Several university labs and clinics have asked us, one at a time, for a rig that judges the calf muscle of older people from the sound it makes. I'd like you to design it: a frame worn on the lower leg that holds a contact microphone on the calf, plus a small exciter that shakes the muscle. An operator straps it on, takes readings one by one, then does the other leg with the same rig. We'd build about 20 a year, each to order.

It should fit calves 290 to 400 mm round where we listen, with an ordinary shoe on. Keep it under 340 mm tall, within 110 mm of the leg's middle on either side, and under 500 g worn. Without taking the rig off, the operator must get the microphone anywhere over 100 mm of height and 95 degrees round from the shin on both sides, and be able to read off where it is. The exciter goes 100 to 130 degrees round, on either side. Each should press with 0.8 to 2 N, and stay out of the way while the rig goes on. The frame has to follow shins that slope up to 10 degrees either way and hold that against 0.3 N m.

Once set, the height must hold 20 N downward, and microphone and exciter 5 N along their path round the leg. A leg leaning on either with 5 N, or a 20 N snag on the electronics, mustn't break anything. We listen from 5 to 300 Hz and want the records on a computer with no lead to it. It should run 12 hours on a charge, with the exciter on for up to 3 seconds a minute, and charge from USB-C. It's used indoors, in the dry. Whatever touches skin must wipe clean or be easy to change.

The designer's answer:

**What the leg asks for**

If a calf is round, 290 mm of girth is 92 mm across and 400 mm is 127 mm. The shin is the one hard surface, so I locate the rig there and let thicker calves grow backward. The microphone must find skin that differs by some 17 mm from leg to leg, press on it lightly and stay put. Every setting is made once per reading by someone standing beside the leg, so hand movement and friction locks will do. Motors would only add mass.

The simplest answer is an elastic band with the microphone under it. For 2 N on a 23 mm head it needs 2 × 64 / 23 = 5.6 N of tension on the thickest calf. But it squeezes the muscle all round, and each new spot means wrapping it again. I choose a rail in front of the shin, on a cuff below the knee and one above the ankle, with a carriage that carries a curved track round the calf.

**Getting round the leg without hitting the rail**

The track is a band of 82 mm inner and 90 mm outer radius, open behind. About 132 mm is free between its end caps, so a 127 mm calf passes in. A slider on the outside would be the easy one to reach, but only 1 mm lies between band and rail, so it would stop there. So the slider runs on the inner face, its T head in a chamber of the slot, and passes the rail freely.

The microphone has to move in and out. A straight plunger would travel from 73 mm off the axis, clear of the leg, to 43 mm on the thinnest calf. With a 7 mm head, 30 mm of stroke and an 8 mm guide, its rod would end 118 mm off the axis, past the 110 mm limit. An arm that folds along the inside of the band needs no room outside. It is 52 mm from pin to ball and swings 45°, which takes the face from 73 to 33 mm.

A torsion spring of 0.76 N mm a degree, wound 115° when parked, gives 87 N mm there and 53 N mm fully in. Over levers of 49 and 45 mm that is 1.8 and 1.2 N. Two magnets hold the arm parked with about 6 N; the spring pulls there with 87 / 31 = 2.8 N. The head sits on a 5 mm brass ball, so it lies flat on a sloping calf.

The exciter uses the same pin, spring and magnets on a rider clamped on top of the band, and the slider passes underneath. Its 60 mm arm points backward and presses with 1.0 to 1.5 N. Top and bottom of the rider are alike, so turned over it fits the other arm of the track. The exciter is a coin motor lying flat, which shakes in the plane square to the skin.

**Locks that fingers can close**

I count on 0.15 N m from finger and thumb. On the carriage's M4 screw that is 0.15 / (0.2 × 0.004) = 190 N on an acetal shoe. With friction of 0.2 on two faces it holds 75 N. The same fingers get 250 N from an M3 screw. The slider's loose jaw puts 3.5/9 of that, 97 N, on the band, which holds about 39 N. The rider's jaw gives much the same.

The carriage is 56 mm long. At that friction it jams if lifted more than 56 / (2 × 0.2) = 140 mm from the rail, and the track's tips lie about 149 mm out. It has to be lifted at its own sides, so the electronics tray leaves those free.

Each cuff tilts 15° either way on an M4 bolt. Thick cheeks can't be pinched, so the bolt bears through disc springs and floating bushes on the link itself, and squeezes its three prongs on two blades. 210 N on four faces at 5 mm mean radius gives 0.84 N m. I expect creep to bring that to about 0.65.

**Materials at twenty a year**

Nothing here pays for a mould. Rail, blocks, links, cuffs, carriage, track and tray are filament-printed PETG, each laid so that its main bending runs along the layers where the shape allows. The blades stand upright, and a close-fitting middle prong backs them. Slider, rider, arms, jaws and end caps are sintered PA12, which needs no supports under keys and forks and runs dry. Lugs are reamed to 3.97 mm for a pressed 4 mm dowel, and forks drilled to 4.2 mm.

The track tempts me to aluminium. Its two halves have about 123 mm² of section over 324 mm of arc, some 51 g in PETG and 108 g in aluminium. That would bring the rig to about 507 g, past the limit. I stay with PETG for now, but the soft track remains an open point. One half in aluminium would add (108 − 51) / 2 = 28.5 g, which the limit allows.

The rail is 20 mm wide and 17 mm deep, with a vee in each side for the carriage. Low down, a bonded 5 mm stainless tube replaces its rear flange. A 20 N snag at the tray's roof bends the rail just above the tray's foot with about 1,900 N mm. On the 8.8 × 20 mm left in front of the tube's bore that is 7 MPa. The tray's own back sees about 9 MPa. Printed PETG bears around 35.

**Sound, power and loose leads**

The microphone is a 20 mm piezo disc between steel plates, on a silicone washer that keeps frame noise out. Behind it I plan a 10 megohm input and two stages passing 4 to 440 Hz, sampled at 2 kHz by a radio controller. The steady current is 16 mA. Relay and exciter add 145 mA for 5% of the time, so the average is 23 mA, and a 500 mAh cell lasts about 21 hours.

The microphone's leads hang in a loop below the track, and the exciter's in a bight beside the leg. P-clips on the slider, rider and tray take any pull. The switch has a different plug from the exciter's, so they can't be swapped.

**Putting it together**

The tray is fitted out first, slides up the rail's foot and is trapped by the lower block. The slider enters the track before the second end cap closes it. The carriage drops on from above, and the upper block becomes its top stop. Cuffs, plugs and clips come last, with lead slack checked at every end position. Liners and the microphone's film peel off.

**Checked against the brief**

- Calf and shoe: met at the track, where 127 mm passes the 132 mm opening once slider and rider are set forward, and nothing goes to the foot. How far the cuffs must spring on the thickest legs, and whether a calf broader than it is deep gets past the end caps, is to be tested; if not, the caps must open wider.
- Height: met, 309 mm with the cuffs level and about 322 mm with them tilted by 10°. Side reach: met, 100 mm at the rider's knob.
- Mass: I first allotted 380 g. The pieces add up to about 450 g, with 27 g for the coated webbing, so met on paper; to be weighed.
- Height travel: met, 120 mm, with ticks every 5 mm.
- Microphone round the leg: met by calculation up to about 395 mm of girth, with 110° each side and ticks every 10°, but missed on one side at 400 mm. The tight case is a 400 mm calf, whose back can meet the heel of the parked microphone arm, 72.3 mm off the axis. With 35 mm links one arm of the track would end its sweep near 81°, so the links are 28 mm long and bring the leg 7 mm forward. With the carriage at its lowest, the calf's middle then lies 11.5 mm behind the axis. At 95° the heel stands 42° from the back, where the skin is 11.5 × cos 42° + √(63.7² − (11.5 × sin 42°)²) = 71.8 mm off the axis, so it passes with 0.5 mm to spare. The sweep ends near 98° there, and the track's other arm keeps its 110°. But 95° round the leg's own middle is 90° + atan((11.5 + 63.7 × sin 5°) / (63.7 × cos 5°)) = 105° on the track. The links must come down to about 26 mm, and the small gap at the heel be worked out again and tested on a thick leg.
- Exciter position: met, 76 to 148° on either side.
- Press: met by calculation, 1.2 to 1.8 N and 1.0 to 1.5 N. Near the parked place the magnets take a little off that; to be tested. Both arms park.
- Shin slope: met, 15°. Holding 0.3 N m: met by calculation; creep to be tested.
- 20 N downward: the brake holds 75 N. Two straps at 30 N press the liners with 60 N each, so at 0.4 friction the cuffs hold 48 N. Slip on skin is to be tested.
- 5 N round the leg: met by calculation, about 40 N at slider and rider.
- 5 N leaning: met, about 9 MPa in either arm, where sintered PA12 bears around 45. 20 N snag: met, 9 MPa.
- 5 to 300 Hz: the amplifier is planned for it, but its circuit has yet to be drawn. I expect the track to ring near 30 Hz, inside that band. The soft arm spring stands between track and head; to be tested, and if the ringing gets through, one track half must become aluminium and the test be repeated, as the stiffer track may still ring inside the band.
- Radio link and USB-C: planned for the controller and power boards, but not drawn; both must be drawn, then tested. 12 hours: met by calculation.
- Wiping: met for film, liners, straps and buckle loops. The straps are sewn round the cuffs' posts, so they can't be changed quickly, and plain webbing would soak. Straps and loops are therefore of plastic-coated webbing, which wipes clean; its grip in the ladder lock has to be tested. The exciter's sintered pod is porous, so it needs a peel-off film like the microphone's, which isn't in the model yet.

Two more weak spots remain. The boards have no cover, which suits dry rooms only. And nothing stops someone from charging the rig while it is worn, which instructions alone won't prevent. The USB-C socket must move from the power board to the inside of the lower cuff's shin pad, set back behind an opening in the liner, where the leg keeps the plug out. **Safe charging is missed** until the socket's seat in the pad, and a lead that follows the cuff's tilt, have been worked out.

**Not yet fit for a patient's leg**

The model below doesn't have the socket in the cuff yet. For safety, that holds up its release.

design.py (build123d, millimetres) builds the pieces and their assembly, and ends with product, the parts list, where each made piece names the folder of its shop programs. Its other words: bodies: what moves as one, the first standing still; joins: how the copies of a body hold; joints: a tree, each at 0 in the pose drawn; after: joints that move first; holds_by: the pair that keeps a setting, or hand, or load; stops: copies that meet at the end of a range; springs: their two ends; cables: drawn only; order: each copy with the way it comes from, and how far; show: about six seconds of the product at work; stands: false if it is held, hung or bolted down; in_place: wound, tied or threaded where it sits; yearly: how many are made in a year; spec: the ratings, loads, sizes and flows of such a product; turn: leaves its place by turning; drives: what moves each axis; tools: tool points with their payload. Part 1 of 3:

FILE: design.py
"""Wearable calf muscle assessment rig.

A rail stands before the shin on two tilting cuffs. Its carriage holds a slotted track that
reaches round the calf. A slider in the track carries a sprung arm, which lays a contact microphone
on the skin. A rider on top of the track carries a second one, whose exciter shakes the muscle.
Every axis is set by hand. +x runs from the rail to the calf, and z up the shin.
"""
from math import acos, asin, atan2, copysign, cos, degrees, radians, sin, sqrt, tan

from build123d import *


# Fits and fasteners
PUSH, SLIDE, LEAD_IN = 0.2, 0.25, 0.5  # play a side of printed seats and slides; chamfer at their mouths
M2_CLEAR, M3_CLEAR, M4_CLEAR, TAPPING_PILOT = 2.4, 3.4, 4.5, 1.8
INSERT_D, INSERT_L, INSERT_HOLE = 4, 6, 6.5  # M3 heat-set insert
SMALL_INSERT_D, SMALL_INSERT_L = 3, 3  # M2 heat-set insert
HEAD_BORE = 6.2  # counterbore for M3 heads
TICK_W, TICK_DEPTH = 0.8, 0.4

# Rail
RAIL_FRONT, RAIL_BACK, RAIL_W = -9, 8, 20
GROOVE_X, GROOVE_DEPTH = 2.5, 2  # a vee each side, in which the carriage runs
LOWER_SEAT, UPPER_SEAT, TENON = 63, 248, 16  # heights of the blocks' mouths
RAIL_FOOT, RAIL_L = LOWER_SEAT - TENON, UPPER_SEAT - LOWER_SEAT + 2 * TENON
FLANGE_END = 119  # below this a bonded steel strut stands in place of the rear flange
STRUT_D, STRUT_L, STRUT_FOOT = 5, 70, 56
STRUT_WALL = 0.8
RAIL_SCREW_Y, RAIL_SCREW_GRIP = 5, 3
SCALE_STEP = 5  # millimetre ticks are finer than the nozzle

# End blocks; heights run from the socket's mouth, and a plate is (front, back, top, corner radius)
BLOCK_W, BLADE_T, BLADE_Y, TILT = 34, 3, 4, 15
UPPER_PIVOT_X, UPPER_PIVOT_H, UPPER_CHEEK, UPPER_BLADE = -1, 34, (-14, 9, 42, 10), (-14, 9, 61, 12)
LOWER_PIVOT_X, LOWER_PIVOT_H, LOWER_CHEEK, LOWER_BLADE = 3, 31, (-15, 13, 44, 3), (-11, 9, 63, 3)
UPPER_PIVOT_Z, LOWER_PIVOT_Z = UPPER_SEAT + UPPER_PIVOT_H, LOWER_SEAT - LOWER_PIVOT_H
CHEEK_SEAM = 0.8
# The cheeks are too stiff to pinch, so bolt and nut bear through disc springs on two bushes that float in them. These squeeze
# the link's prongs on the blades: 210 N gives 0.85 N m, and 0.2 of creep in the plastic leaves 0.65
BUSH_D, BUSH_BORE, BUSH_L, BUSH_HOLE, PIVOT_WASHER_T = 8, 4.3, 5, 8.4, 0.5
BLADE_GAP = 0.05  # the middle prong is dressed to a push fit, so that it backs the short blades; the long outer prongs give
DISC_BORE, DISCS_L = 4.2, 1.35

# Links
LINK_W, LINK_H, LINK_L, LINK_NOSE_R, LINK_SLOT_END, WAIST_L, WAIST_DEPTH = 20, 18, 28, 3, 15, 2, 2.5  # short, so that the parked sensor arm's heel passes behind a 400 mm calf
PAD_W, PAD_H, PAD_T, PAD_SCREW_Y, PAD_SCREW_GRIP = 52, 26, 6, 18, 4
PAD_RECESS_W, PAD_RECESS_DEPTH, PAD_SEAM = 34, 2, 1
PAD_KEY_W, PAD_KEY_H = 8, 1.5
PAD_POCKET_W, PAD_WALL = 28, 1.8  # the cuff's pad is hollow from below, between its inserts
FORK_W, PIVOT_GRIP = LINK_W + 4 * PUSH, LINK_W / 2 + BUSH_L + PIVOT_WASHER_T + DISCS_L

# Cuffs, liners and straps; angles run from the back of the leg, and the tips are (near, far)
UPPER_LEG_X, UPPER_CUFF_R, UPPER_TIPS = 93, 56, (-90, 90)
LOWER_LEG_X, LOWER_CUFF_R, LOWER_TIPS = 82, 40, (-58, 110)  # the far arm is shorter, to leave room for the buckle
CUFF_H, CUFF_T, POST_D, STRAP_SLOT_W = 28, 2.5, 6, 5
CUFF_TAPER = 1.5  # the arms thicken by so much toward the shin
CUFF_TIP = (9, 15)  # so far from its post, a tip stands flush with it inside, and has run out into the arm
LINER_T, LINER_H, LINER_ARC = 4, 26, 100
STRAP_W, STRAP_T, STRAP_SLOT_H, STRAP_FLAT, STRAP_GAP = 22, 1.5, 23, 2, 0.1
STRAP_LAP, STRAP_CLEAR = 14, 4  # bar-tacked overlap, and where it starts from the buckle's bar
UPPER_SPARE, LOWER_SPARE = (9, 100, 56), (10, 90, 40)  # lift, turn and radius of the loose end left for thicker legs
LAYER, POST_WRAP = STRAP_T + STRAP_GAP, (POST_D + STRAP_T) / 2

# Side-release buckles; x points away from the leg, and y runs along the strap from the ladder lock's bar
UPPER_BUCKLE_AT, LOWER_BUCKLE_AT, LADDER_RUN = 30, 40, 12  # where the strap leaves the leg, and its run from there to the bar
BUCKLE_X, BUCKLE_W, BUCKLE_WALL, BAR_D, BAR_SPAN = (-3, 4), 28, 1.3, 3, 30
LADDER_BEND, LADDER_L, BUCKLE_MOUTH, BUCKLE_END, BUCKLE_WINDOW = 30, 6.5, -6.5, -25, (-22, -13.5)
PRONG_T, BARB, PRONG_END, TONGUE_W = 1.4, 1.5, -21, 5
BAR_WRAP = (BAR_D + STRAP_T) / 2

# Carriage and its brake
TRACK_Z, CARRIAGE_TOP, CARRIAGE_L = 202, 12, 56  # the top lies above the track's middle
CARRIAGE_FRONT, CARRIAGE_BACK, CARRIAGE_W, CARRIAGE_BROW = -16, 4, 38, 2
BRAKE_X, BRAKE_Z, SHOE_W, SHOE_H, SHOE_T = -4.5, -24, 8, 14, 3
M4_NUT_AF, M4_NUT_T = 7, 3.2
ROOT_SCREW_Y, ROOT_SCREW_Z, ROOT_SCREW_GRIP = 14.5, 7, 15

# Track; its angles run from the front
TRACK_X, TRACK_RI, TRACK_RO, TRACK_H = 99, 82, 90, 22
SLOT_H, CHAMBER_RI, CHAMBER_RO, CHAMBER_H = 5, 84, 87.6, 8.6  # T-slot
SWEEP, SLIDER_HALF, CAP_SEAM, FAIRING_END, CAP_L = 110, 12.5, 108, 30, 26
CHAMBER_END = SWEEP + SLIDER_HALF
LAP_R, CAP_SCREW_AT, CAP_SCREW_Z, CAP_SCREW_GRIP, CAP_HEAD_BORE = 85.3, 120, 7.6, 1.3, 4.4
TICK_STEP, TICK_L = 10, 3

# Slider, behind the band; its angles run from its index toward the near cap
SLIDER_AT, SLIDER_H, WING_R, T_HEAD_H, KEY_START = 102, 18, 79, 8, -18
OUTRIGGER_END, LUG_END, LUG_TOP, CLIP_BLOCK = -48, -26, 7.5, (-28, -21)
DISH = (5, 10, 2.2)  # small and large radius and depth of the hollow that takes the parked head
# The lock is a toe clamp: its screw draws a loose jaw up between the band and a block on the slider. Fingers give 250 N, of which
# 100 N pinch the band, and that holds 40 N along it. The knob hangs under the band, where the rail lets it pass
LOCK_AT, LOCK_R, LOCK_BLOCK_R, LOCK_BLOCK_TOP, CHEEK_T, CHEEK_H, HEAD_ROOM = 10, 78, 73.5, 2, 2, 3.5, (13.5, 11.5)
JAW_W, JAW_T, JAW_TOE_R, JAW_HEEL, JAW_RELIEF = 10, 6.5, 85, 2, 0.5
M3_KNOB, M4_KNOB = (12, 8), (16, 3.5)  # a tall knurled head, and DIN 653
BRAKE_SCREW_L, LOCK_SCREW_L, CLAMP_SCREW_L = 16, 12, 30

# The hinge of both arms, from its pin's middle and with the arm parked: x outward, y toward the head
# A solid dowel is pressed into two lugs, which are reamed in line; the arm's fork is drilled in line, and runs on it above and below the coil
PIN_D, PIN_L, PIN_SEAT, FORK_BORE, LUG_T, KNUCKLE_R, KNUCKLE_T = 4, 24, 3.97, 4.2, 2.5, 3.3, 2.5
LUG_GAP = PIN_L - 2 * LUG_T
FORK_H, FORK_ARC, FORK_GUSSET, FORK_BACK = LUG_GAP - 2 * PUSH, 12, [(2.6, 2), (0.1, 5.5)], (-5, -1)
COIL_ROOM, HINGE_WINDOW = 7.6, (-3.8, 5.6)
# With no leg in the rig, the heel lands on a rubber buffer
HEEL_X, HEEL_L, HEEL_TIP, BUFFER_W, BUFFER_H, BUFFER_T = -0.2, 7, 1.4, 4, 15, 1.5
MAGNET_D, MAGNET_T = 5, 2  # two magnets hold an arm parked with 6 N, against 2.8 N from the spring
# Torsion spring, 0.76 N mm a degree: on the sensor, 1.2 N on a thin calf and 1.7 N on a thick one
SPRING_WIRE, COIL_R, COIL_PITCH, COIL_TURNS, SPRING_WIND = 1, 2.85, 1.05, 11, 115  # wound so many degrees when parked
LEG_L, FIXED_LEG, ARM_LEG = 10, 105, 84  # the legs' headings when parked

# Sensor arm: it folds along the band, and its ball moves within 5 degrees of the slider's index
PARK_R, REACH, SKIN_R = 73, 40, 59  # radius of the head's face when parked, its travel, and its radius on this calf
PIVOT_R, PIVOT_AT, ARM_L, MAGNET_AT = 78.3, -40, 52, -17
ARM_RI, ARM_RO, ARM_END, ARM_TAPER, TIP_H, TIP_LEAD_IN = 75, 78.6, -12.8, 6, 4.4, 1
STUD_L = 7.4  # from the ball's centre; the stud is bonded flush with the tip's back
# The tip's outline, from the ball's centre: x along the stud, y away from the pivot
ARM_TIP_FRONT = [(3.6, 2.2), (3.6, -2.2), (4.2, -4), (4.1, -11), (0.8, -14.5), (1.5, -18)]
ARM_TIP_BACK = [(4.2, -18), (STUD_L, -12.5), (STUD_L, 2.2)]
TAB_AT, TAB_W, TAB_T, TAB_END = -15.5, 7, 2.5, -20  # finger tab

# Sensor head; depths run from the cup's rim
CUP_D, CUP_H, CUP_RIM_H, CUP_CROWN_D, CUP_DOME_R, EDGE = 23, 7, 3.5, 6, 20, 0.2
# A steel plate lies on each side of disc and washer. The front one keeps the ceramic under 16 MPa at 20 N
PIEZO_D, PIEZO_T, CERAMIC_D, CERAMIC_T, PLATE_T, FILM_D, FILM_T = 20, 0.2, 14, 0.2, 0.5, 22, 0.2
SEAT_D, CAVITY_D, WASHER_T, WASHER_GAP = 20.3, 17, 1.5, 7  # seat for a 20 mm piezo disc
SEAT_DEPTH, LEAD_HOLE_Z = 2 * PLATE_T + PIEZO_T + WASHER_T, PLATE_T + PIEZO_T + WASHER_T / 2
# The ball is shut in behind the back plate, in damping grease, and lets the head lie flat on a sloping calf
BALL_D, NECK_D, STUD_HOLE, CUP_BORE, CUP_BORE_DEPTH, CUP_MOUTH, DRILL_POINT = 5, 1.8, 1.9, 5.2, 6.3, 4.3, 118
BALL_Z, NECK_BLEND, SWIVEL, TWIST = SEAT_DEPTH + BALL_D / 2, 0.5, 22, 45
LEAD_HOLE_D, LEAD_HOLE_ANGLE = 1.8, 11
GROMMET_D, GROMMET_T, GROMMET_SHANK, GROMMET_BORE = 2.8, 0.8, 1.7, 1.3

# Exciter: a coin motor in a round pod, which lies flat so that it shakes square to the skin. Its arm has the sensor's hinge and spring,
# and presses with 1.0 to 1.5 N; the force changes by 0.012 N for each millimetre that the calf moves
EXCITER_AT, EXCITER_R, EXCITER_L = 90, 86, 60  # of the hinge, which points backward: the pod lies 44 degrees further round
BEAM_Y, BEAM_H, BEAM_TAPER, BEAM_MAGNET = (-4, 1.5), 9, (12, 26), 33
POD_D, POD_EDGE, MOTOR_D, MOTOR_T = 15, 1.5, 10, 3.4
# Its rider is clamped on top of the band, where the slider passes under it. Top and bottom are alike:
# turned over, it fits the near arm of the track, for the other leg
RIDER_H, RIDER_W, RIDER_WALL, RIDER_RO, WING_T, RIDER_CLIP_AT = 25, 19, (0.7, 5.5), 98.5, 3.5, 17
LIP_HALF, LIP_R, LIP_H, CLAMP_R, CLAMP_BOSS_D, CLAMP_HALF = 12, 80, 1.5, 94, 8, 4
EXCITER_Z = (TRACK_H + RIDER_H) / 2

# Electronics tray; heights run from the lower block's top
TRAY_W, TRAY_WALL, TRAY_FRONT, TRAY_BACK, TRAY_PLATE = 44, 2.5, -44, -17.5, -19.5
FOOT_H, FOOT_SCREW_GRIP, FLOOR_Z, FLOOR_T, ROOF_Z, ROOF_T = 9, 5, 17, 3, 82, 6
COLLAR_BACK, COLLAR_R, COLLAR_SCREW_X, COLLAR_SCREW_Y = 14, 4, 9, 12  # the foot runs round the rail, and is screwed down behind it
SKIRT_BACK, SKIRT_TOP, GUSSET_TOP, LEDGE, RIB_W, RIB_H, RIB_T, SCREW_BOSS = -9.5, 98, 23, 6.5, 6, 5, 2, 6
# The cell, with its protection board on top, lies in a walled pocket behind the boards, with room to swell
CELL_T, CELL_W, CELL_H, CELL_Z, CELL_ROOM, POCKET_WALL = 4, 30, 43, 30, 0.8, 1.6
CELL_Y, POCKET_FRONT = SCREW_BOSS + (CELL_W - TRAY_W) / 2, TRAY_PLATE - CELL_T - CELL_ROOM - POCKET_WALL
# GX12 panel socket: its flange lies inside, its flats sit in the floor, and its nut is outside
INLET_X, INLET_Y, INLET_D, INLET_FLATS, INLET_NUT_AF, INLET_NUT_T = -33.7, -7, 12, 11, 15, 2.5
INLET_REACH, INLET_FLANGE, INLET_TAIL = 8, 2, 3  # thread under the floor; flange and body above it
PLUG_D, PLUG_GAP, PLUG_L, PLUG_RING_L, BOOT_D = 15, 3, 21, 8, 6
SWITCH_X, SWITCH_Y, SWITCH_SIZE, SWITCH_EARS, SWITCH_THROW = -30, 8, (8, 14, 9), 20, 3
SWITCH_KNOB, SWITCH_EAR_T = (5, 4, 7), 1
# Screwed P-clips take any pull on the leads, which are sleeved to fill them
CLIP_BORE, CLIP_T, CLIP_W, CLIP_REACH, SLIDER_CLIP_AT = 2.6, 0.8, 5, 5, -24
FRONT_CLIP_AT, CELL_CLIP_AT, EXCITER_CLIP_AT = (-18.5, 20.5), (-35, 79), (-22, 24)
UPPER_STOP = UPPER_SEAT - TRACK_Z - CARRIAGE_TOP
LOWER_STOP = LOWER_SEAT + FOOT_H - (TRACK_Z + CARRIAGE_TOP - CARRIAGE_L)

# Boards: size, screw holes and where the wired parts stand, about each board's middle
BOARD_T, BOARD_CORNER, BOARD_HOLE, SPACER_D, SPACER_L = 1.6, 1, 2.4, 4.5, 3
CONTROLLER_SIZE, CONTROLLER_X, CONTROLLER_Z = (26, 55), -30, 51.5
CONTROLLER_HOLES = [(x, y) for x in (-10, 10) for y in (-24.5, 24.5)]
CONTROLLER_SOCKETS = {"supply": 14.5, "signal": -13}  # heights along the front edge
POWER_SIZE, POWER_Y, POWER_Z = (38, 57), 2, 66.5
POWER_HOLES = [(x, y) for x in (-14.5, 14.5) for y in (-25, 11)]
POWER_SOCKETS = {"supply": (10, -1), "cell": (-12, 3), "switch": (-1, 5), "exciter": (-13, -6)}
CHARGE_SOCKET_Y = -16.5  # USB-C, on the far edge
RELAY_AT, RELAY_SIZE = (-6, 21.5), (20.4, 10.2, 12)
AMPLIFIER_SIZE, AMPLIFIER_Y, AMPLIFIER_Z = (34, 34), 3, 57
AMPLIFIER_HOLES = [(-13, 0), (13, 0)]
AMPLIFIER_SOCKETS = {"signal": 10, "sensor": -10}
PH_PITCH, PH_MARGIN, PH_WALL, PH_DEPTH, PH_GRIP, PH_KEY, PH_NIP = 2, 1.95, 0.6, 5, 2, 2, 0.04  # JST PH connectors
PH_TOP, PH_SIDE = (4.5, 6), (4.8, 7.6)  # thickness and length of top and side entry sockets
XH_PITCH, XH_MARGIN, XH_GRIP, XH_TOP = 2.5, 2.45, 2.8, (5.75, 7)  # JST XH for the switch, so that its plug and the exciter's can't be swapped
PH, XH = (PH_PITCH, PH_MARGIN, PH_TOP[0], PH_GRIP), (XH_PITCH, XH_MARGIN, XH_TOP[0], XH_GRIP)
WIRE_D, SHIELDED_D = 1.2, 2.6
TIE_BORE, TIE_W, TIE_T, TIE_TAIL, TIE_AT = 4, 2.5, 0.8, 9, (-65, -17, 127)

ON_FLOOR = (Align.CENTER, Align.CENTER, Align.MIN)
HANGING = (Align.CENTER, Align.CENTER, Align.MAX)


def polar(radius, angle, z=0):
    return Vector(radius * cos(radians(angle)), radius * sin(radians(angle)), z)


def facing(at, way):
    """A place whose z axis points along way."""
    return Plane(origin=at, z_dir=way).location


def radial(angle, axis=(0, 0, 0)):
    """The plane through an upright axis at that angle: x is the radius, y the height."""
    return Plane(origin=axis, x_dir=polar(1, angle), z_dir=polar(1, angle - 90))


def outline(plane, points):
    with BuildSketch(plane) as sketch:
        Polygon(*points, align=None)
    return sketch.sketch


def band(inner, outer, height, angle):
    """The rectangular section of a ring, ready to be revolved from that angle."""
    return outline(radial(angle), [(inner, -height / 2), (outer, -height / 2), (outer, height / 2), (inner, height / 2)])


def slab(xs, ys, zs, mode=Mode.ADD):
    """A box between two values on each axis, on the part being built."""
    with Locations(Pos(*(sum(span) / 2 for span in (xs, ys, zs)))):
        Box(*(abs(b - a) for a, b in (xs, ys, zs)), mode=mode)


def drill(at, way, d, depth):
    """A flat-bottomed hole in the part being built."""
    with Locations(facing(at, way)):
        Cylinder(d / 2, depth, align=ON_FLOOR, mode=Mode.SUBTRACT)


def both(half):
    return -half, half


def corner(a, b, opposite):
    """The angle between two sides of a triangle."""
    return degrees(acos((a ** 2 + b ** 2 - opposite ** 2) / (2 * a * b)))


def bearing(point):
    return degrees(atan2(point.Y, point.X))


def arm_angle(face_radius):
    """Between the sensor arm and the line from its pivot to the track's axis."""
    return corner(PIVOT_R, ARM_L, face_radius + FILM_T + BALL_Z)


def fairing_stop():
    """The angle from the front at which the track's fairing has taken up the play of the rider's jaw."""
    blend = polar(TRACK_RO, FAIRING_END)
    normal = bearing(blend - Vector(TRACK_X - CARRIAGE_BACK, CARRIAGE_W / 2)) - 90
    return normal - degrees(acos(blend.dot(polar(1, normal)) / (TRACK_RO + PUSH)))


# How far both arms swing in from their parked places: to this calf, and to their buffers
ARM_SET, ARM_SWING = (arm_angle(PARK_R) - arm_angle(radius) for radius in (SKIN_R, PARK_R - REACH))
BEAM = Rot(0, 0, 180 - arm_angle(PARK_R))  # from a hinge, x along its parked arm
# In the slider's frame, with the arm parked: the pivot (x outward), the hinge's middle and the ball (x along its stud)
PIVOT = Rot(0, 0, PIVOT_AT) * Pos(PIVOT_R, 0)
HINGE = PIVOT * Pos(0, 0, LUG_TOP - PIN_L / 2)
BALL = PIVOT * BEAM * Pos(ARM_L, 0) * Rot(0, 0, -90)
ARM_TOP = HINGE.position.Z + FORK_H / 2
# From a hinge: the fork's end, the buffer's floor, the exciter's pod and parking magnets, and the rider's clip
FORK_END = [polar(radius, FORK_ARC) - Vector(PIVOT_R, 0) for radius in (ARM_RO, ARM_RI)]
BUFFER = Plane(origin=(HEEL_X + BUFFER_T, HINGE_WINDOW[0] - BUFFER_W / 2, 0), x_dir=(0, 0, 1), z_dir=(-1, 0, 0)).location
POD = BEAM * Pos(EXCITER_L, 0)
CATCH = BEAM * Pos(BEAM_MAGNET, BEAM_Y[0] - PUSH) * Rot(90, 0, 0)
RIDER_CLIP = BEAM * Pos(RIDER_CLIP_AT, BEAM_Y[0] - 2 * PUSH - LEDGE) * Rot(90, 0, 0)
COIL_ANGLE = 360 * COIL_TURNS + FIXED_LEG + 180 - ARM_LEG - ARM_SET
COIL_H = COIL_PITCH * COIL_ANGLE / 360
LEG_ROOM = FORK_H - 2 * KNUCKLE_T - COIL_H
RIDER_RANGE = (fairing_stop() + CLAMP_HALF, CAP_SEAM - CLAMP_HALF)


# Frame

def make_rail():
    half, foot = RAIL_W / 2, RAIL_FOOT
    side = [(RAIL_FRONT, half), (GROOVE_X - GROOVE_DEPTH, half), (GROOVE_X, half - GROOVE_DEPTH),
            (GROOVE_X + GROOVE_DEPTH, half), (RAIL_BACK, half)]
    with BuildPart() as rail:
        extrude(outline(Plane.XY, [(x, -y) for x, y in side] + side[::-1]), RAIL_L)
        for heights in ((0, FLANGE_END - foot), (UPPER_SEAT - foot, RAIL_L)):
            slab((GROOVE_X, RAIL_BACK), both(half), heights, Mode.SUBTRACT)
        ends = rail.faces().sort_by(Axis.Z)
        chamfer(ends[0].edges() + ends[-1].edges(), LEAD_IN)
        drill((GROOVE_X, 0, 0), (0, 0, 1), STRUT_D + 2 * PUSH, STRUT_FOOT + STRUT_L - foot)
        # Inserts for the two blocks and the tray
        for z in (TENON / 2, TENON + FOOT_H / 2, RAIL_L - TENON / 2):
            for y in both(RAIL_SCREW_Y):
                drill((RAIL_FRONT, y, z), (1, 0, 0), INSERT_D, INSERT_HOLE)
        # Height scale on both sides, read at the carriage's top edge
        for step in range((UPPER_STOP - LOWER_STOP) // SCALE_STEP):
            z = TRACK_Z + CARRIAGE_TOP + LOWER_STOP + step * SCALE_STEP - foot
            length = TICK_L if step % 2 else 2 * TICK_L
            for y in both(half):
                slab((RAIL_FRONT, RAIL_FRONT + length), (y - TICK_DEPTH, y + TICK_DEPTH), (z - TICK_W / 2, z + TICK_W / 2), Mode.SUBTRACT)
    return rail.part


def make_strut():
    return tube(STRUT_D, STRUT_D - 2 * STRUT_WALL, STRUT_L)


def fork_plate(plate, y):
    """Side view of a cheek or blade, rounded toward the leg."""
    front, back, top, radius = plate
    with BuildSketch(Plane.XZ.offset(-y)) as sketch:
        with Locations((front, TENON)):
            Rectangle(back - front, top - TENON, align=Align.MIN)
        fillet(sketch.vertices().group_by(Axis.Y)[-1].sort_by(Axis.X)[-1], radius)
    return sketch.sketch


def end_block(pivot_x, pivot_h, cheek, blade, lower=False):
    front, back, top, radius = cheek
    ridge = pivot_h - LINK_H / 2 / cos(radians(TILT))
    shoulders = [(x, ridge - abs(x - pivot_x) * tan(radians(TILT))) for x in (back, pivot_x, front)]
    socket = (GROOVE_X + 2 * PUSH - RAIL_FRONT, RAIL_W + 2 * PUSH)
    with BuildPart() as block:
        # The link lies on one slope of the ridge at each end of its tilt
        extrude(outline(Plane.XZ, [(front, 0), (back, 0), *shoulders]), BLOCK_W / 2, both=True)
        for side in both(1):
            extrude(fork_plate(cheek, side * (BLOCK_W + FORK_W) / 4), (BLOCK_W - FORK_W) / 4, both=True)
            extrude(fork_plate(blade, side * BLADE_Y), BLADE_T / 2, both=True)
        with Locations((RAIL_FRONT + socket[0] / 2, 0, 0)):
            Box(*socket, TENON, align=ON_FLOOR, mode=Mode.SUBTRACT)
        chamfer(block.faces().sort_by(Axis.Z)[0].edges(), LEAD_IN)
        if lower:
            drill((GROOVE_X, 0, 0), (0, 0, 1), STRUT_D + 2 * PUSH, LOWER_SEAT - STRUT_FOOT)
            for y in both(COLLAR_SCREW_Y):
                drill((COLLAR_SCREW_X, y, 0), (0, 0, 1), INSERT_D, INSERT_HOLE)
        else:
            # A seam runs over the crown of each cheek
            for y in both((BLOCK_W + FORK_W) / 4):
                with BuildSketch(Plane.XZ.offset(-y)):
                    with Locations((front, top - radius)):
                        Rectangle(back - front, radius, align=Align.MIN)
                        Rectangle(back - front - radius, radius - CHEEK_SEAM, align=Align.MIN, mode=Mode.SUBTRACT)
                    with Locations((back - radius, top - radius)):
                        Circle(radius - CHEEK_SEAM, mode=Mode.SUBTRACT)
                extrude(amount=CHEEK_SEAM / 2, both=True, mode=Mode.SUBTRACT)
        drill((pivot_x, -BLOCK_W / 2, pivot_h), (0, 1, 0), M4_CLEAR, BLOCK_W)
        for side in both(1):
            drill((pivot_x, side * BLOCK_W / 2, pivot_h), (0, -side, 0), BUSH_HOLE, (BLOCK_W - LINK_W) / 2)
        for y in both(RAIL_SCREW_Y):
            drill((front, y, TENON / 2), (1, 0, 0), M3_CLEAR, RAIL_FRONT - front)
            drill((front, y, TENON / 2), (1, 0, 0), HEAD_BORE, RAIL_FRONT - RAIL_SCREW_GRIP - front)
    return block.part


def make_upper_block():
    return end_block(UPPER_PIVOT_X, UPPER_PIVOT_H, UPPER_CHEEK, UPPER_BLADE)


def make_lower_block():
    return end_block(LOWER_PIVOT_X, LOWER_PIVOT_H, LOWER_CHEEK, LOWER_BLADE, lower=True)


# Cuffs

def make_link():
    nose, neck = -LINK_H / 2, LINK_L - PAD_T
    inner, outer, throat = BLADE_Y - BLADE_T / 2 - BLADE_GAP, BLADE_Y + BLADE_T / 2, nose + LINK_NOSE_R
    slot = [(nose, inner - LEAD_IN), (throat, inner), (LINK_SLOT_END, inner), (LINK_SLOT_END, outer), (throat, outer), (nose, outer + LEAD_IN)]
    waist = [(neck, 0), (neck, -WAIST_DEPTH), (neck - WAIST_L, -WAIST_DEPTH), (neck - WAIST_L - WAIST_DEPTH, 0)]
    with BuildPart() as link:
        slab((nose, neck), both(LINK_W / 2), both(LINK_H / 2))
        fillet(link.edges().filter_by(Axis.Y).group_by(Axis.X)[0], LINK_NOSE_R)
        slab((neck, LINK_L), both(PAD_W / 2), both(PAD_H / 2))
        chamfer(link.edges().filter_by(Axis.X).group_by(Axis.X)[-1], 2 * LEAD_IN)
        slab((LINK_L - PAD_KEY_H - PUSH, LINK_L), both(PAD_KEY_W / 2 + PUSH), both(PAD_H / 2), Mode.SUBTRACT)
        drill((0, -LINK_W / 2, 0), (0, 1, 0), M4_CLEAR, LINK_W)
        for side in both(1):
            extrude(outline(Plane.XY, [(x, side * y) for x, y in slot]), LINK_H / 2, both=True, mode=Mode.SUBTRACT)
            extrude(outline(Plane.XY, [(x, side * (LINK_W / 2 + y)) for x, y in waist]), LINK_H / 2, both=True, mode=Mode.SUBTRACT)
            slab((neck, LINK_L), both(PAD_RECESS_W / 2), (side * PAD_H / 2, side * (PAD_H / 2 - PAD_RECESS_DEPTH)), Mode.SUBTRACT)
            drill((neck, side * PAD_SCREW_Y, 0), (1, 0, 0), M3_CLEAR, PAD_T)
            drill((neck, side * PAD_SCREW_Y, 0), (1, 0, 0), HEAD_BORE, PAD_T - PAD_SCREW_GRIP)
    return link.part


def cuff(radius, tips, pad_face):
    """A springy open ring on a shin pad, with a strap post at each tip."""
    middle, (near, far) = radius - CUFF_T / 2, tips
    slot = degrees((POST_D / 2 + STRAP_SLOT_W) / middle)
    with BuildPart() as ring:
        with BuildSketch() as plan:
            with Locations((-CUFF_TAPER / 2, 0)):
                SlotCenterToCenter(CUFF_TAPER, 2 * radius)
            with Locations((pad_face, 0)):
                Rectangle(-pad_face, PAD_W, align=(Align.MIN, Align.CENTER))
            chamfer(plan.vertices().group_by(Axis.X)[0], PAD_SEAM)
            with Locations((pad_face, 0)):
                Rectangle(PAD_KEY_H, PAD_KEY_W, align=(Align.MAX, Align.CENTER))
            Circle(radius - CUFF_T, mode=Mode.SUBTRACT)
        extrude(amount=CUFF_H / 2, both=True)
        for angle, side in zip(tips, both(1)):
            flush, end = (angle + side * degrees(length / middle) for length in CUFF_TIP)
            tip = [polar(middle, angle), polar(middle - POST_D / 2, angle), polar(middle - POST_D / 2, flush), polar(middle, end)]
            extrude(outline(Plane.XY, tip), CUFF_H / 2, both=True)
        with BuildSketch(Plane.XY.offset(-CUFF_H / 2)):
            with Locations((pad_face + PAD_WALL, 0)):
                Rectangle(-pad_face / 2, PAD_POCKET_W, align=(Align.MIN, Align.CENTER))
            Circle(radius, mode=Mode.SUBTRACT)
        extrude(amount=CUFF_H - PAD_WALL, mode=Mode.SUBTRACT)
        for height, more in ((CUFF_H, 0), (STRAP_SLOT_H, slot)):
            revolve(band(middle - POST_D, middle + POST_D, height, near - more), Axis.Z, far - near + 2 * more, mode=Mode.SUBTRACT)
        with Locations(*[polar(middle, angle) for angle in tips]):
            Cylinder(POST_D / 2, CUFF_H)
        for y in both(PAD_SCREW_Y):
            drill((pad_face, y, 0), (1, 0, 0), INSERT_D, INSERT_HOLE)
    return ring.part


def make_upper_cuff():
    return cuff(UPPER_CUFF_R, UPPER_TIPS, UPPER_PIVOT_X + LINK_L - UPPER_LEG_X)


def make_lower_cuff():
    return cuff(LOWER_CUFF_R, LOWER_TIPS, LOWER_PIVOT_X + LINK_L - LOWER_LEG_X)


def liner_run(cuff_radius):
    """Start, heading and legs of a liner's middle line."""
    radius, start = cuff_radius - CUFF_T - LINER_T / 2, 180 - LINER_ARC / 2
    return polar(radius, start), start + 90, [(LINER_ARC, radius)]


def strap_radius(cuff_radius):
    """Of the strap's middle line where it lies on the leg."""
    return sqrt((cuff_radius - CUFF_T / 2) ** 2 - STRAP_FLAT ** 2) - POST_WRAP


def buckle_place(cuff_radius, angle):
    return Rot(0, 0, angle) * Pos(strap_radius(cuff_radius) + BAR_WRAP, -LADDER_RUN) * Rot(0, 0, -LADDER_BEND)


def end_bar(buckle=Pos()):
    """The ladder lock's outer bar, under which the pull of the strap pinches its own loose end."""
    return (buckle * Rot(0, 0, LADDER_BEND) * Pos(LAYER, LADDER_L)).position


def laced(*circles):
    """The run from the first circle to the last, and its last heading. A circle is (centre, radius), positive if it lies on the left."""
    headings, legs = [], []
    for (a, ra), (b, rb) in zip(circles, circles[1:]):
        span = (b - a).length
        headings.append(bearing(b - a) - degrees(asin((rb - ra) / span)))
        if legs:
            legs.append((copysign(copysign(1, ra) * (headings[-1] - headings[-2]) % 360, ra), abs(ra)))
        legs.append(sqrt(span ** 2 - (rb - ra) ** 2))
    centre, radius = circles[0]
    return centre - polar(radius, headings[0] + 90), headings[0], legs, headings[-1]


def strap_run(cuff_radius, tips, angle, spare):
    """Sewn round the far post, behind the leg, round the ladder lock's bar and back under its end bar."""
    leg, buckle, (lift, turn, radius) = strap_radius(cuff_radius), buckle_place(cuff_radius, angle), spare
    _, heading, legs, last = laced((Vector(), leg + LAYER), (polar(cuff_radius - CUFF_T / 2, tips[1]), POST_WRAP), (Vector(), -leg),
                                   (buckle.position, BAR_WRAP), (end_bar(buckle), -BAR_WRAP))
    sewn, pinch = degrees(STRAP_LAP / (leg + LAYER)), (last - angle - 90 + lift) % 360
    legs = [(sewn, leg + LAYER), *legs, (-pinch, BAR_WRAP), LADDER_RUN - LADDER_L, (turn, radius)]
    return polar(leg + LAYER, heading - sewn - 90), heading - sewn, legs


def loop_run(cuff_radius, tips, angle, lies_on_leg):
    """A ring round the near post and the buckle's bar, sewn where its ends overlap."""
    leg, bar = strap_radius(cuff_radius), (buckle_place(cuff_radius, angle) * Pos(0, -BAR_SPAN)).position
    outer = [(Vector(), -leg - LAYER)] if lies_on_leg else []
    at, heading, legs, last = laced((bar, LAYER - BAR_WRAP), *outer, (polar(cuff_radius - CUFF_T / 2, tips[0]), -POST_WRAP), (Vector(), leg), (bar, -BAR_WRAP))
    legs = [legs[0] - STRAP_CLEAR, *legs[1:], (-((last - heading) % 360), BAR_WRAP), STRAP_CLEAR + STRAP_LAP]
    return at + polar(STRAP_CLEAR, heading), heading, legs


UPPER_STRAP, UPPER_LOOP = strap_run(UPPER_CUFF_R, UPPER_TIPS, UPPER_BUCKLE_AT, UPPER_SPARE), loop_run(UPPER_CUFF_R, UPPER_TIPS, UPPER_BUCKLE_AT, True)
LOWER_STRAP, LOWER_LOOP = strap_run(LOWER_CUFF_R, LOWER_TIPS, LOWER_BUCKLE_AT, LOWER_SPARE), loop_run(LOWER_CUFF_R, LOWER_TIPS, LOWER_BUCKLE_AT, False)


def ribbon(run, thickness, width):
    """A strip on edge along a run, whose legs are lengths and (turn to the left, radius) pairs."""
    at, heading, legs = run
    across = lambda point, way: [point + polar(offset, way + 90) for offset in both(thickness / 2)]
    with BuildPart() as strip:
        with BuildSketch():
            with BuildLine():
                Line(*across(at, heading))
                for leg in legs:
                    start = across(at, heading)
                    if isinstance(leg, tuple):
                        turn, radius = leg
                        left = 90 if turn > 0 else -90
                        centre = at + polar(radius, heading + left)
                        middle = across(centre - polar(radius, heading + left + turn / 2), heading + turn / 2)
                        at, heading = centre - polar(radius, heading + left + turn), heading + turn
                        for points in zip(start, middle, across(at, heading)):
                            ThreePointArc(*points)
                    else:
                        at += polar(leg, heading)
                        for points in zip(start, across(at, heading)):
                            Line(*points)
                Line(*across(at, heading))
            make_face()
        extrude(amount=width / 2, both=True)
    return strip.part


def make_upper_liner():
    return ribbon(liner_run(UPPER_CUFF_R), LINER_T, LINER_H)


def make_lower_liner():
    return ribbon(liner_run(LOWER_CUFF_R), LINER_T, LINER_H)


def make_upper_strap():
    return ribbon(UPPER_STRAP, STRAP_T, STRAP_W)


def make_lower_strap():
    return ribbon(LOWER_STRAP, STRAP_T, STRAP_W)


def make_upper_loop():
    return ribbon(UPPER_LOOP, STRAP_T, STRAP_W)


def make_lower_loop():
    return ribbon(LOWER_LOOP, STRAP_T, STRAP_W)


def make_buckle():
    """The socket half. The plug's barbs stand in its two windows, where finger and thumb press them in."""
    (inner, outer), half = BUCKLE_X, STRAP_SLOT_H / 2
    with BuildPart() as buckle:
        slab(BUCKLE_X, (-BAR_SPAN - BAR_D, BUCKLE_MOUTH), both(BUCKLE_W / 2))
        fillet(buckle.edges().filter_by(Axis.Z).group_by(Axis.Y)[0], BAR_D)
        slab(BUCKLE_X, (-BAR_SPAN - BAR_D, BUCKLE_END), both(half), Mode.SUBTRACT)
        with Locations((0, -BAR_SPAN)):
            Cylinder(BAR_D / 2, STRAP_SLOT_H)
        slab((inner + BUCKLE_WALL, outer - BUCKLE_WALL), (BUCKLE_WINDOW[0], BUCKLE_MOUTH), both(half), Mode.SUBTRACT)
        for side in both(1):
            slab(BUCKLE_X, BUCKLE_WINDOW, (side * (half - PRONG_T - BARB), side * BUCKLE_W / 2), Mode.SUBTRACT)
    return buckle.part


def make_buckle_plug():
    """The half with the prongs, and the ladder lock in which the strap is tightened."""
    (inner, outer), half, end = BUCKLE_X, STRAP_SLOT_H / 2, end_bar()
    flank, catch, thickness = half - PUSH, BUCKLE_WINDOW[1], outer - inner - 2 * (BUCKLE_WALL + PUSH)
    prong = [(BUCKLE_MOUTH, flank), (catch, flank), (catch, flank + BARB), (PRONG_END, flank - PUSH), (PRONG_END, flank - PRONG_T), (BUCKLE_MOUTH, flank - PRONG_T)]
    with BuildPart() as plug:
        with BuildSketch():
            with Locations((inner, BUCKLE_MOUTH)):
                Rectangle(outer - inner, -BUCKLE_MOUTH, align=Align.MIN)
            with Locations(end / 2):
                SlotCenterToCenter(end.length, 2 * BAR_D - PUSH, rotation=bearing(end))
        extrude(amount=BUCKLE_W / 2, both=True)
        slab(both(BAR_SPAN), (-BAR_WRAP - STRAP_T, BAR_SPAN), both(half), Mode.SUBTRACT)
        with Locations((0, 0), end):
            Cylinder(BAR_D / 2, STRAP_SLOT_H)
        middle = Plane.YZ.offset((inner + outer) / 2)
        for side in both(1):
            extrude(outline(middle, [(y, side * z) for y, z in prong]), thickness / 2, both=True)
        extrude(outline(middle, [(y, side * TONGUE_W / 2) for y, side in ((BUCKLE_MOUTH, -1), (BUCKLE_MOUTH, 1), (PRONG_END, 1), (PRONG_END, -1))]), thickness / 2, both=True)
    return plug.part


# Carriage and track

def make_carriage():
    wall, slack = RAIL_W / 2 + SLIDE, SLIDE * sqrt(2)
    tip = RAIL_W / 2 - GROOVE_DEPTH + slack
    side = [(RAIL_FRONT - SLIDE, wall), (GROOVE_X - (wall - tip), wall), (GROOVE_X, tip),
            (CARRIAGE_BACK, tip + CARRIAGE_BACK - GROOVE_X)]
    bottom = CARRIAGE_TOP - CARRIAGE_L
    with BuildPart() as carriage:
        slab((CARRIAGE_FRONT, CARRIAGE_BACK), both(CARRIAGE_W / 2), (bottom, CARRIAGE_TOP))
        fillet(carriage.edges().filter_by(Axis.Y).group_by(Axis.X)[0].sort_by(Axis.Z)[-1], CARRIAGE_BROW)
        extrude(outline(Plane.XY.offset(bottom), [(x, -y) for x, y in side] + side[::-1]), CARRIAGE_L, mode=Mode.SUBTRACT)
        ends = carriage.faces().sort_by(Axis.Z)
        mouth = [edge for edge in ends[-1].edges() if abs(edge.center().Y) <= wall and RAIL_FRONT - 1 < edge.center().X < CARRIAGE_BACK]
        chamfer(ends[0].edges() + mouth, LEAD_IN)
        # Pockets for the brake's shoe and nut, on the far side
        seat = Plane(origin=(BRAKE_X, RAIL_W / 2, BRAKE_Z), x_dir=(0, 0, 1), z_dir=(0, 1, 0))
        with BuildSketch(seat):
            Rectangle(SHOE_H + 2 * SLIDE, SHOE_W + 2 * SLIDE)
        extrude(amount=SHOE_T + SLIDE, mode=Mode.SUBTRACT)
        with BuildSketch(seat):
            RegularPolygon(M4_NUT_AF / 2 + PUSH, 6, major_radius=False)
        extrude(amount=SHOE_T + SLIDE + M4_NUT_T, mode=Mode.SUBTRACT)
        drill(seat.origin, seat.z_dir, M4_CLEAR, CARRIAGE_W / 2)
        for y in both(ROOT_SCREW_Y):
            for z in both(ROOT_SCREW_Z):
                drill((CARRIAGE_FRONT, y, z), (1, 0, 0), M3_CLEAR, CARRIAGE_BACK - CARRIAGE_FRONT)
                drill((CARRIAGE_FRONT, y, z), (1, 0, 0), HEAD_BORE, CARRIAGE_BACK - ROOT_SCREW_GRIP - CARRIAGE_FRONT)
    return carriage.part


def make_brake_shoe():
    with BuildPart() as shoe:
        with BuildSketch():
            RectangleRounded(SHOE_H, SHOE_W, 2 * LEAD_IN)
        extrude(amount=SHOE_T)
    return shoe.part


def make_track_half():
    """The lower half; turned over, it is the upper one. z = 0 is the middle of the slot."""
    base, lip, floor = -TRACK_H / 2, -SLOT_H / 2, -CHAMBER_H / 2
    inner_lip = [(CHAMBER_RI, floor), (CHAMBER_RI, lip), (TRACK_RI, lip), (TRACK_RI, base)]
    section = [(TRACK_RO, base), (TRACK_RO, lip), (CHAMBER_RO, lip), (CHAMBER_RO, floor), *inner_lip]
    root, gap = CARRIAGE_BACK - TRACK_X, RAIL_W / 2 + 2 * SLIDE
    blend = polar(TRACK_RO, 180 - FAIRING_END)
    with BuildPart() as half:
        revolve(outline(radial(180 - CAP_SEAM), section), Axis.Z, 2 * CAP_SEAM)
        # Laps for the end caps
        for start in (180 - CHAMBER_END, 180 + CAP_SEAM):
            revolve(outline(radial(start), [(LAP_R, base), (LAP_R, floor), *inner_lip]), Axis.Z, CHAMBER_END - CAP_SEAM)
        # Lugs that reach past the rail to the carriage
        with BuildSketch(Plane.XY.offset(base)):
            Polygon((root, gap), (blend.X, gap), (blend.X, blend.Y), (root, CARRIAGE_W / 2), align=None)
            mirror(about=Plane.XZ)
            Circle((CHAMBER_RO + TRACK_RO) / 2, mode=Mode.SUBTRACT)
        extrude(amount=lip - base)
        for side in both(1):
            slab((root, -TRACK_RO - LEAD_IN), (side * gap, side * CARRIAGE_W / 2), (lip, 0))
            drill((root, side * ROOT_SCREW_Y, -ROOT_SCREW_Z), (1, 0, 0), INSERT_D, INSERT_HOLE)
            mouth, way = polar(TRACK_RI - 1, 180 + side * CAP_SCREW_AT, -CAP_SCREW_Z), polar(1, 180 + side * CAP_SCREW_AT)
            drill(mouth, way, M2_CLEAR, TRACK_RO - TRACK_RI)
            drill(mouth, way, CAP_HEAD_BORE, LAP_R - CAP_SCREW_GRIP - TRACK_RI + 1)
        # Angle scale
        with Locations((0, 0, base)):
            with PolarLocations(TRACK_RI, 2 * SWEEP // TICK_STEP + 1, 180 - SWEEP, 2 * SWEEP, endpoint=True):
                Box(2 * TICK_L, TICK_W, 2 * TICK_DEPTH, mode=Mode.SUBTRACT)
    return half.part


def make_end_cap():
    """It lies about the track's axis, with its seam at angle 0, and runs on straight outside."""
    lap = CHAMBER_END - CAP_SEAM
    with BuildPart() as cap:
        with BuildSketch():
            Rectangle(TRACK_RO, CAP_L, align=Align.MIN)
            Circle(TRACK_RI, mode=Mode.SUBTRACT)
        extrude(amount=TRACK_H / 2, both=True)
        chamfer(cap.faces().sort_by(Axis.Y)[-1].edges(), LEAD_IN)
        revolve(band(TRACK_RI - 1, LAP_R, TRACK_H, 0), Axis.Z, lap, mode=Mode.SUBTRACT)
        revolve(band(CHAMBER_RI, CHAMBER_RO, CHAMBER_H, 0), Axis.Z, lap, mode=Mode.SUBTRACT)
        # The slider's key runs on through this groove when its T head meets the chamber's end
        revolve(band(TRACK_RI - 1, LAP_R + LEAD_IN, SLOT_H + 2 * LEAD_IN, 0), Axis.Z, 2 * lap, mode=Mode.SUBTRACT)
        for z in both(CAP_SCREW_Z):
            angle = CAP_SCREW_AT - CAP_SEAM
            drill(polar(LAP_R - 1, angle, z), polar(1, angle), SMALL_INSERT_D, 1 + SMALL_INSERT_L + LEAD_IN)
    return cap.part


def sector(inner, outer, heights, angles, mode=Mode.ADD, axis=Vector()):
    """Part of an upright ring about that axis, on the part being built."""
    revolve(outline(radial(angles[0], axis), [(inner, heights[0]), (outer, heights[0]), (outer, heights[1]), (inner, heights[1])]),
            Axis(axis, (0, 0, 1)), angles[1] - angles[0], mode=mode)


# Sprung arms

def leg_place(heading, side):
    """Where a leg of the spring leaves the coil, with x along it: side 1 is the fixed leg, and -1 the arm's."""
    return Rot(0, 0, heading) * Pos(0, -side * COIL_R, -side * COIL_H / 2)


def arm_fork():
    """The root of either arm: two knuckles, and a back that runs round the coil to the heel."""
    heel = [(Rot(0, 0, -ARM_SWING) * Pos(x, y)).position for x, y in ((HEEL_X - HEEL_TIP, -HEEL_L), (HEEL_X, -HEEL_L), (HEEL_X, 0))]
    with BuildPart() as fork:
        with BuildSketch():
            Circle(KNUCKLE_R)
            Polygon(*FORK_GUSSET, *FORK_END, FORK_BACK, *heel, align=None)
        extrude(amount=FORK_H / 2, both=True)
        Cylinder(COIL_ROOM / 2, FORK_H - 2 * KNUCKLE_T, mode=Mode.SUBTRACT)
        slab((0, COIL_ROOM), both(COIL_ROOM), both(FORK_H / 2 - KNUCKLE_T), Mode.SUBTRACT)
        # The groove in which the spring's leg bears
        with Locations(leg_place(ARM_LEG, -1) * Pos(0, SPRING_WIRE / 2)):
            Box(LEG_L + 1, COIL_ROOM, LEG_ROOM, align=(Align.MIN, Align.MAX, Align.CENTER), mode=Mode.SUBTRACT)
        Hole(FORK_BORE / 2)
    return fork.part


def hinge_seats(hinge):
    """Cuts the room for fork and coil, the pin's holes and the seats of spring and buffer into the part being built."""
    with Locations(hinge * Pos(0, sum(HINGE_WINDOW) / 2)):
        Box(COIL_ROOM, HINGE_WINDOW[1] - HINGE_WINDOW[0], LUG_GAP, mode=Mode.SUBTRACT)
    with Locations(hinge):
        Cylinder(PIN_SEAT / 2, 2 * PIN_L, mode=Mode.SUBTRACT)
    with Locations(hinge * leg_place(FIXED_LEG, 1) * Pos(0, -SPRING_WIRE / 2)):
        Box(LEG_L + 1, COIL_R, LEG_ROOM, align=(Align.MIN, Align.MIN, Align.CENTER), mode=Mode.SUBTRACT)
    with Locations(hinge * BUFFER):
        Box(BUFFER_H + 2 * LEAD_IN, BUFFER_W + 2 * LEAD_IN, BUFFER_T, align=ON_FLOOR, mode=Mode.SUBTRACT)


def make_buffer():
    with BuildPart() as buffer:
        with BuildSketch():
            RectangleRounded(BUFFER_H, BUFFER_W, LEAD_IN)
        extrude(amount=BUFFER_T)
    return buffer.part


def make_rider():
    """It lies about its hinge. Either flange sits on the band, and its lip bears on the inner edge; the play is at the jaw."""
    axis, half, edge = Vector(-EXCITER_R, 0), RIDER_H / 2, RIDER_W / 2
    screw, face = CLAMP_R - EXCITER_R, BEAM_Y[0] - 2 * PUSH
    flank = [tuple(axis + polar(radius, LIP_HALF))[:2] for radius in (LIP_R, TRACK_RI)]
    flank += [(RIDER_WALL[1], edge), (RIDER_RO - EXCITER_R, edge - CLAMP_BOSS_D / 2)]
    with BuildPart() as rider:
        for side in both(1):
            with BuildSketch(Plane.XY.offset(side * LUG_GAP / 2)):
                Polygon(*flank[::-1], *[(x, -y) for x, y in flank], align=None)
                with Locations(axis):
                    Circle(LIP_R, mode=Mode.SUBTRACT)
            extrude(amount=side * (half - LUG_GAP / 2))
            sector(LIP_R, TRACK_RI, sorted((side * half, side * (half + LIP_H))), both(LIP_HALF), axis=axis)
        slab(RIDER_WALL, both(edge), both(LUG_GAP / 2))
        with Locations((screw, 0)):
            Cylinder(CLAMP_BOSS_D / 2, LUG_GAP)
        # A wing behind the parked arm carries the magnet and the lead's clip
        with BuildSketch(Plane(BEAM)):
            with Locations((BEAM_MAGNET + BEAM_H / 2, face)):
                Rectangle(BEAM_MAGNET + BEAM_H / 2 - HINGE_WINDOW[1], WING_T, align=Align.MAX)
        extrude(amount=BEAM_H / 2, both=True)
        with Locations(RIDER_CLIP):
            Cylinder(SCREW_BOSS / 2, LEDGE, align=HANGING)
            Cylinder(TAPPING_PILOT / 2, SCREW_BOSS - LEAD_IN, align=HANGING, mode=Mode.SUBTRACT)
        with Locations(CATCH):
            Cylinder((MAGNET_D + PUSH) / 2, MAGNET_T, align=ON_FLOOR, mode=Mode.SUBTRACT)
        hinge_seats(Pos())
        drill((screw, 0, -half), (0, 0, 1), M3_CLEAR, RIDER_H)
    return rider.part

def make_rider_jaw():
    """It lies about the track's axis, outside the band. Its toe hooks under the slot's upper lip, and its heel bears on the rider."""
    face, foot, top = TRACK_RO + PUSH, SLIDE - SLOT_H / 2, TRACK_H / 2
    section = [(CHAMBER_RO + SLIDE, foot), (RIDER_RO, foot), (RIDER_RO, top), (RIDER_RO - JAW_HEEL, top), (RIDER_RO - JAW_HEEL, top - JAW_RELIEF),
               (face, top - JAW_RELIEF), (face, SLOT_H / 2), (CHAMBER_RO + SLIDE, SLOT_H / 2)]
    with BuildPart() as jaw:
        revolve(outline(radial(-CLAMP_HALF), section), Axis.Z, 2 * CLAMP_HALF)
        drill((CLAMP_R, 0, top - JAW_RELIEF), (0, 0, -1), INSERT_D, INSERT_HOLE)
    return jaw.part


def make_exciter_arm():
    """Parked, about its hinge."""
    (start, end), half = BEAM_TAPER, FORK_H / 2
    with BuildPart() as arm:
        with Locations(POD):
            Cylinder(POD_D / 2, BEAM_H)
        fillet(arm.edges().filter_by(GeomType.CIRCLE), POD_EDGE)
        add(arm_fork())
        extrude(outline(Plane.XY, [*[(POD * Pos(0, y)).position for y in BEAM_Y], *FORK_END[::-1]]), half, both=True)
        for side in both(1):
            flank = [(start, half), (end, BEAM_H / 2), (EXCITER_L, BEAM_H / 2), (EXCITER_L, FORK_H), (start, FORK_H)]
            extrude(outline(Plane(BEAM * Rot(90, 0, 0)), [(x, side * z) for x, z in flank]), POD_D, both=True, mode=Mode.SUBTRACT)
        with Locations(POD * Pos(0, 0, MOTOR_T / 2)):
            Cylinder(MOTOR_D / 2 + PUSH, BEAM_H, align=HANGING, mode=Mode.SUBTRACT)
        with Locations(CATCH):
            Cylinder((MAGNET_D + PUSH) / 2, MAGNET_T, align=HANGING, mode=Mode.SUBTRACT)
    return arm.part


def make_exciter():
    with BuildPart() as motor:
        Cylinder(MOTOR_D / 2, MOTOR_T, align=ON_FLOOR)
        chamfer(motor.edges().filter_by(GeomType.CIRCLE), EDGE)
    return motor.part


def make_slider():
    """It lies about the track's axis, with its index on +x. An outrigger along the band carries the arm's pivot."""
    back, under = TRACK_RI - SLIDE, -TRACK_H / 2
    foot, (small, large, depth) = LUG_TOP - PIN_L, DISH
    index, channel = bearing(BALL.position), JAW_W / 2 + SLIDE
    with BuildPart() as slider:
        # The lock's block, with two cheeks that keep the jaw from turning, and room for the parked head
        with BuildSketch(Plane(Rot(0, 0, LOCK_AT) * Pos(0, 0, under - CHEEK_H))):
            Circle(back)
            with Locations((LOCK_BLOCK_R, 0)):
                Rectangle(back, 2 * (channel + CHEEK_T), align=(Align.MIN, Align.CENTER), mode=Mode.INTERSECT)
        extrude(amount=LOCK_BLOCK_TOP - under + CHEEK_H)
        with Locations(Rot(0, 0, LOCK_AT) * Pos(LOCK_R, 0, under)):
            Box(2 * JAW_W, 2 * channel, CHEEK_H, align=HANGING, mode=Mode.SUBTRACT)
        with Locations(facing(polar(PARK_R - 1, index), polar(1, index))):
            Cone(*HEAD_ROOM, WING_R - PARK_R + 1, align=ON_FLOOR, mode=Mode.SUBTRACT)
        sector(WING_R, back, (under, SLIDER_H / 2), both(SLIDER_HALF))
        drill(polar(LOCK_R, LOCK_AT, under), (0, 0, 1), INSERT_D, INSERT_HOLE)
        # Outrigger and lugs
        sector(WING_R, back, (under, LUG_TOP), (OUTRIGGER_END, -SLIDER_HALF))
        sector(WING_R, back, (foot, under), (OUTRIGGER_END, LUG_END))
        for heights, end in (((LUG_TOP - LUG_T, LUG_TOP), -SLIDER_HALF), ((foot, foot + LUG_T), LUG_END)):
            sector(ARM_RI - LEAD_IN, WING_R, heights, (OUTRIGGER_END, end))
        hinge_seats(HINGE)
        drill(polar(ARM_RO + PUSH, MAGNET_AT), polar(1, MAGNET_AT), MAGNET_D + PUSH, MAGNET_T)
        # The key lies on the slot's lower lip, and the T head runs in the chamber. The key ties it to the wall on both sides of the window
        sector(back, LAP_R - SLIDE, (-SLOT_H / 2, SLOT_H / 2 - 2 * SLIDE), (KEY_START, SLIDER_HALF))
        sector(CHAMBER_RI + SLIDE, CHAMBER_RO - SLIDE, both(T_HEAD_H / 2), both(SLIDER_HALF))
        # Window for the parked arm's tip, and hollow for its head
        with BuildSketch(Plane(BALL)):
            *back_line, (x, y) = ARM_TIP_BACK
            Polygon(*back_line, (x, y + LEAD_IN), (0, y + LEAD_IN), (0, back_line[0][1]), align=None)
            offset(amount=LEAD_IN, kind=Kind.INTERSECTION)
        extrude(amount=TIP_H / 2 + 2 * PUSH, both=True, mode=Mode.SUBTRACT)
        with Locations(facing(polar(PARK_R + FILM_T + CUP_H + PUSH, index), polar(-1, index))):
            Cone(small, large, depth, align=ON_FLOOR, mode=Mode.SUBTRACT)
        # A block ties the lower lug to the wall, and takes the lead's clip
        sector(ARM_RI - LEAD_IN, WING_R, (foot, under), (CLIP_BLOCK[0], LUG_END))
        sector(ARM_RI - LEAD_IN, WING_R, (under, under + SCREW_BOSS - LEAD_IN), CLIP_BLOCK)
        drill(polar(PIVOT_R, SLIDER_CLIP_AT, under), (0, 0, 1), TAPPING_PILOT, SCREW_BOSS - LEAD_IN)
        # Index for the angle scale
        slab((WING_R - 1, TRACK_RI), both(TICK_W / 2), (SLIDER_H / 2 - TICK_DEPTH, SLIDER_H / 2), Mode.SUBTRACT)
    return slider.part


def make_lock_jaw():
    """It hangs from z = 0 about its screw, with its toe under the band and its heel under the slider's block."""
    heel, toe = LOCK_BLOCK_R - LOCK_R, JAW_TOE_R - LOCK_R
    with BuildPart() as jaw:
        slab((heel, toe), both(JAW_W / 2), (-JAW_T, 0))
        chamfer(jaw.edges().filter_by(Axis.Y).group_by(Axis.X)[-1].sort_by(Axis.Z)[0], JAW_HEEL)
        slab((heel + JAW_HEEL, TRACK_RI - LOCK_R), both(JAW_W / 2), (-JAW_RELIEF, 0), Mode.SUBTRACT)
        Hole(M3_CLEAR / 2)
    return jaw.part


# Sensor head

def make_sensor_arm():
    """Parked, about the track's axis. It deepens toward the hinge, where its load is greatest."""
    bottom, foot, reach = -ARM_TOP, ARM_TOP - FORK_H, FORK_END[1].Y
    with BuildPart() as arm:
        with Locations(HINGE):
            add(arm_fork())
        extrude(outline(Plane(PIVOT) * Plane.YZ.location, [(ARM_TAPER, foot), (reach, bottom), (ARM_L, bottom), (ARM_L, foot)]),
                COIL_ROOM, both=True, mode=Mode.SUBTRACT)
        sector(ARM_RI, ARM_RO, both(ARM_TOP), (PIVOT_AT + FORK_ARC, ARM_END))
        extrude(outline(Plane(BALL), ARM_TIP_FRONT + ARM_TIP_BACK), TIP_H / 2, both=True)
        # Chamfers lead the tip into the slider's window and the track's slot, whatever the hinge's play
        back = arm.faces().sort_by_distance((BALL * Pos(STUD_L, 0)).position)[0]
        chamfer(back.edges().filter_by(Plane.XY), TIP_LEAD_IN)
        with Locations(Rot(0, 0, TAB_AT) * Pos(ARM_RI + PUSH, 0, bottom)):
            Box(TAB_T, TAB_W, bottom - TAB_END, align=(Align.MIN, Align.CENTER, Align.MAX))
        chamfer(arm.faces().sort_by(Axis.Z)[0].edges(), LEAD_IN)
        drill(polar(ARM_RO + PUSH, MAGNET_AT), polar(-1, MAGNET_AT), MAGNET_D + PUSH, MAGNET_T)
        drill(BALL.position, BALL.x_axis.direction, STUD_HOLE, 2 * STUD_L)
    return arm.part


def spring_path():
    """About the pivot: from the fixed leg's tip, up the left-hand coil and out along the arm's leg."""
    with BuildLine() as path:
        coil = Helix(COIL_PITCH, COIL_H, COIL_R, lefthand=True, mode=Mode.PRIVATE).rotate(Axis.Z, FIXED_LEG - 90)
        Line(coil @ 0 + polar(LEG_L, FIXED_LEG), coil @ 0)
        add(coil)
        Line(coil @ 1, coil @ 1 + polar(LEG_L, ARM_LEG + ARM_SET))
    return path.wire()


def make_spring():
    path = spring_path()
    with BuildPart() as spring:
        with BuildSketch(Plane(path @ 0, z_dir=path % 0)):
            Circle(SPRING_WIRE / 2)
        sweep(path=path, is_frenet=True)
    return spring.part


def make_ball_stud():
    with BuildPart() as stud:
        Cylinder(NECK_D / 2, STUD_L, align=ON_FLOOR)
        chamfer(stud.edges().sort_by(Axis.Z)[-1], EDGE)
        Sphere(BALL_D / 2)
        fillet(stud.edges().filter_by(GeomType.CIRCLE).filter_by(lambda edge: abs(edge.radius - NECK_D / 2) < 1e-3).sort_by(Axis.Z)[0], NECK_BLEND)
    return stud.part


def make_magnet():
    with BuildPart() as magnet:
        Cylinder(MAGNET_D / 2, MAGNET_T, align=ON_FLOOR)
    return magnet.part


def tube(outer, bore, length):
    with BuildPart() as ring:
        Cylinder(outer / 2, length, align=ON_FLOOR)
        Hole(bore / 2)
    return ring.part


def cup_dome():
    with BuildLine() as dome:
        RadiusArc((CUP_CROWN_D / 2, CUP_H), (CUP_D / 2, CUP_RIM_H), CUP_DOME_R)
    return dome.edge()
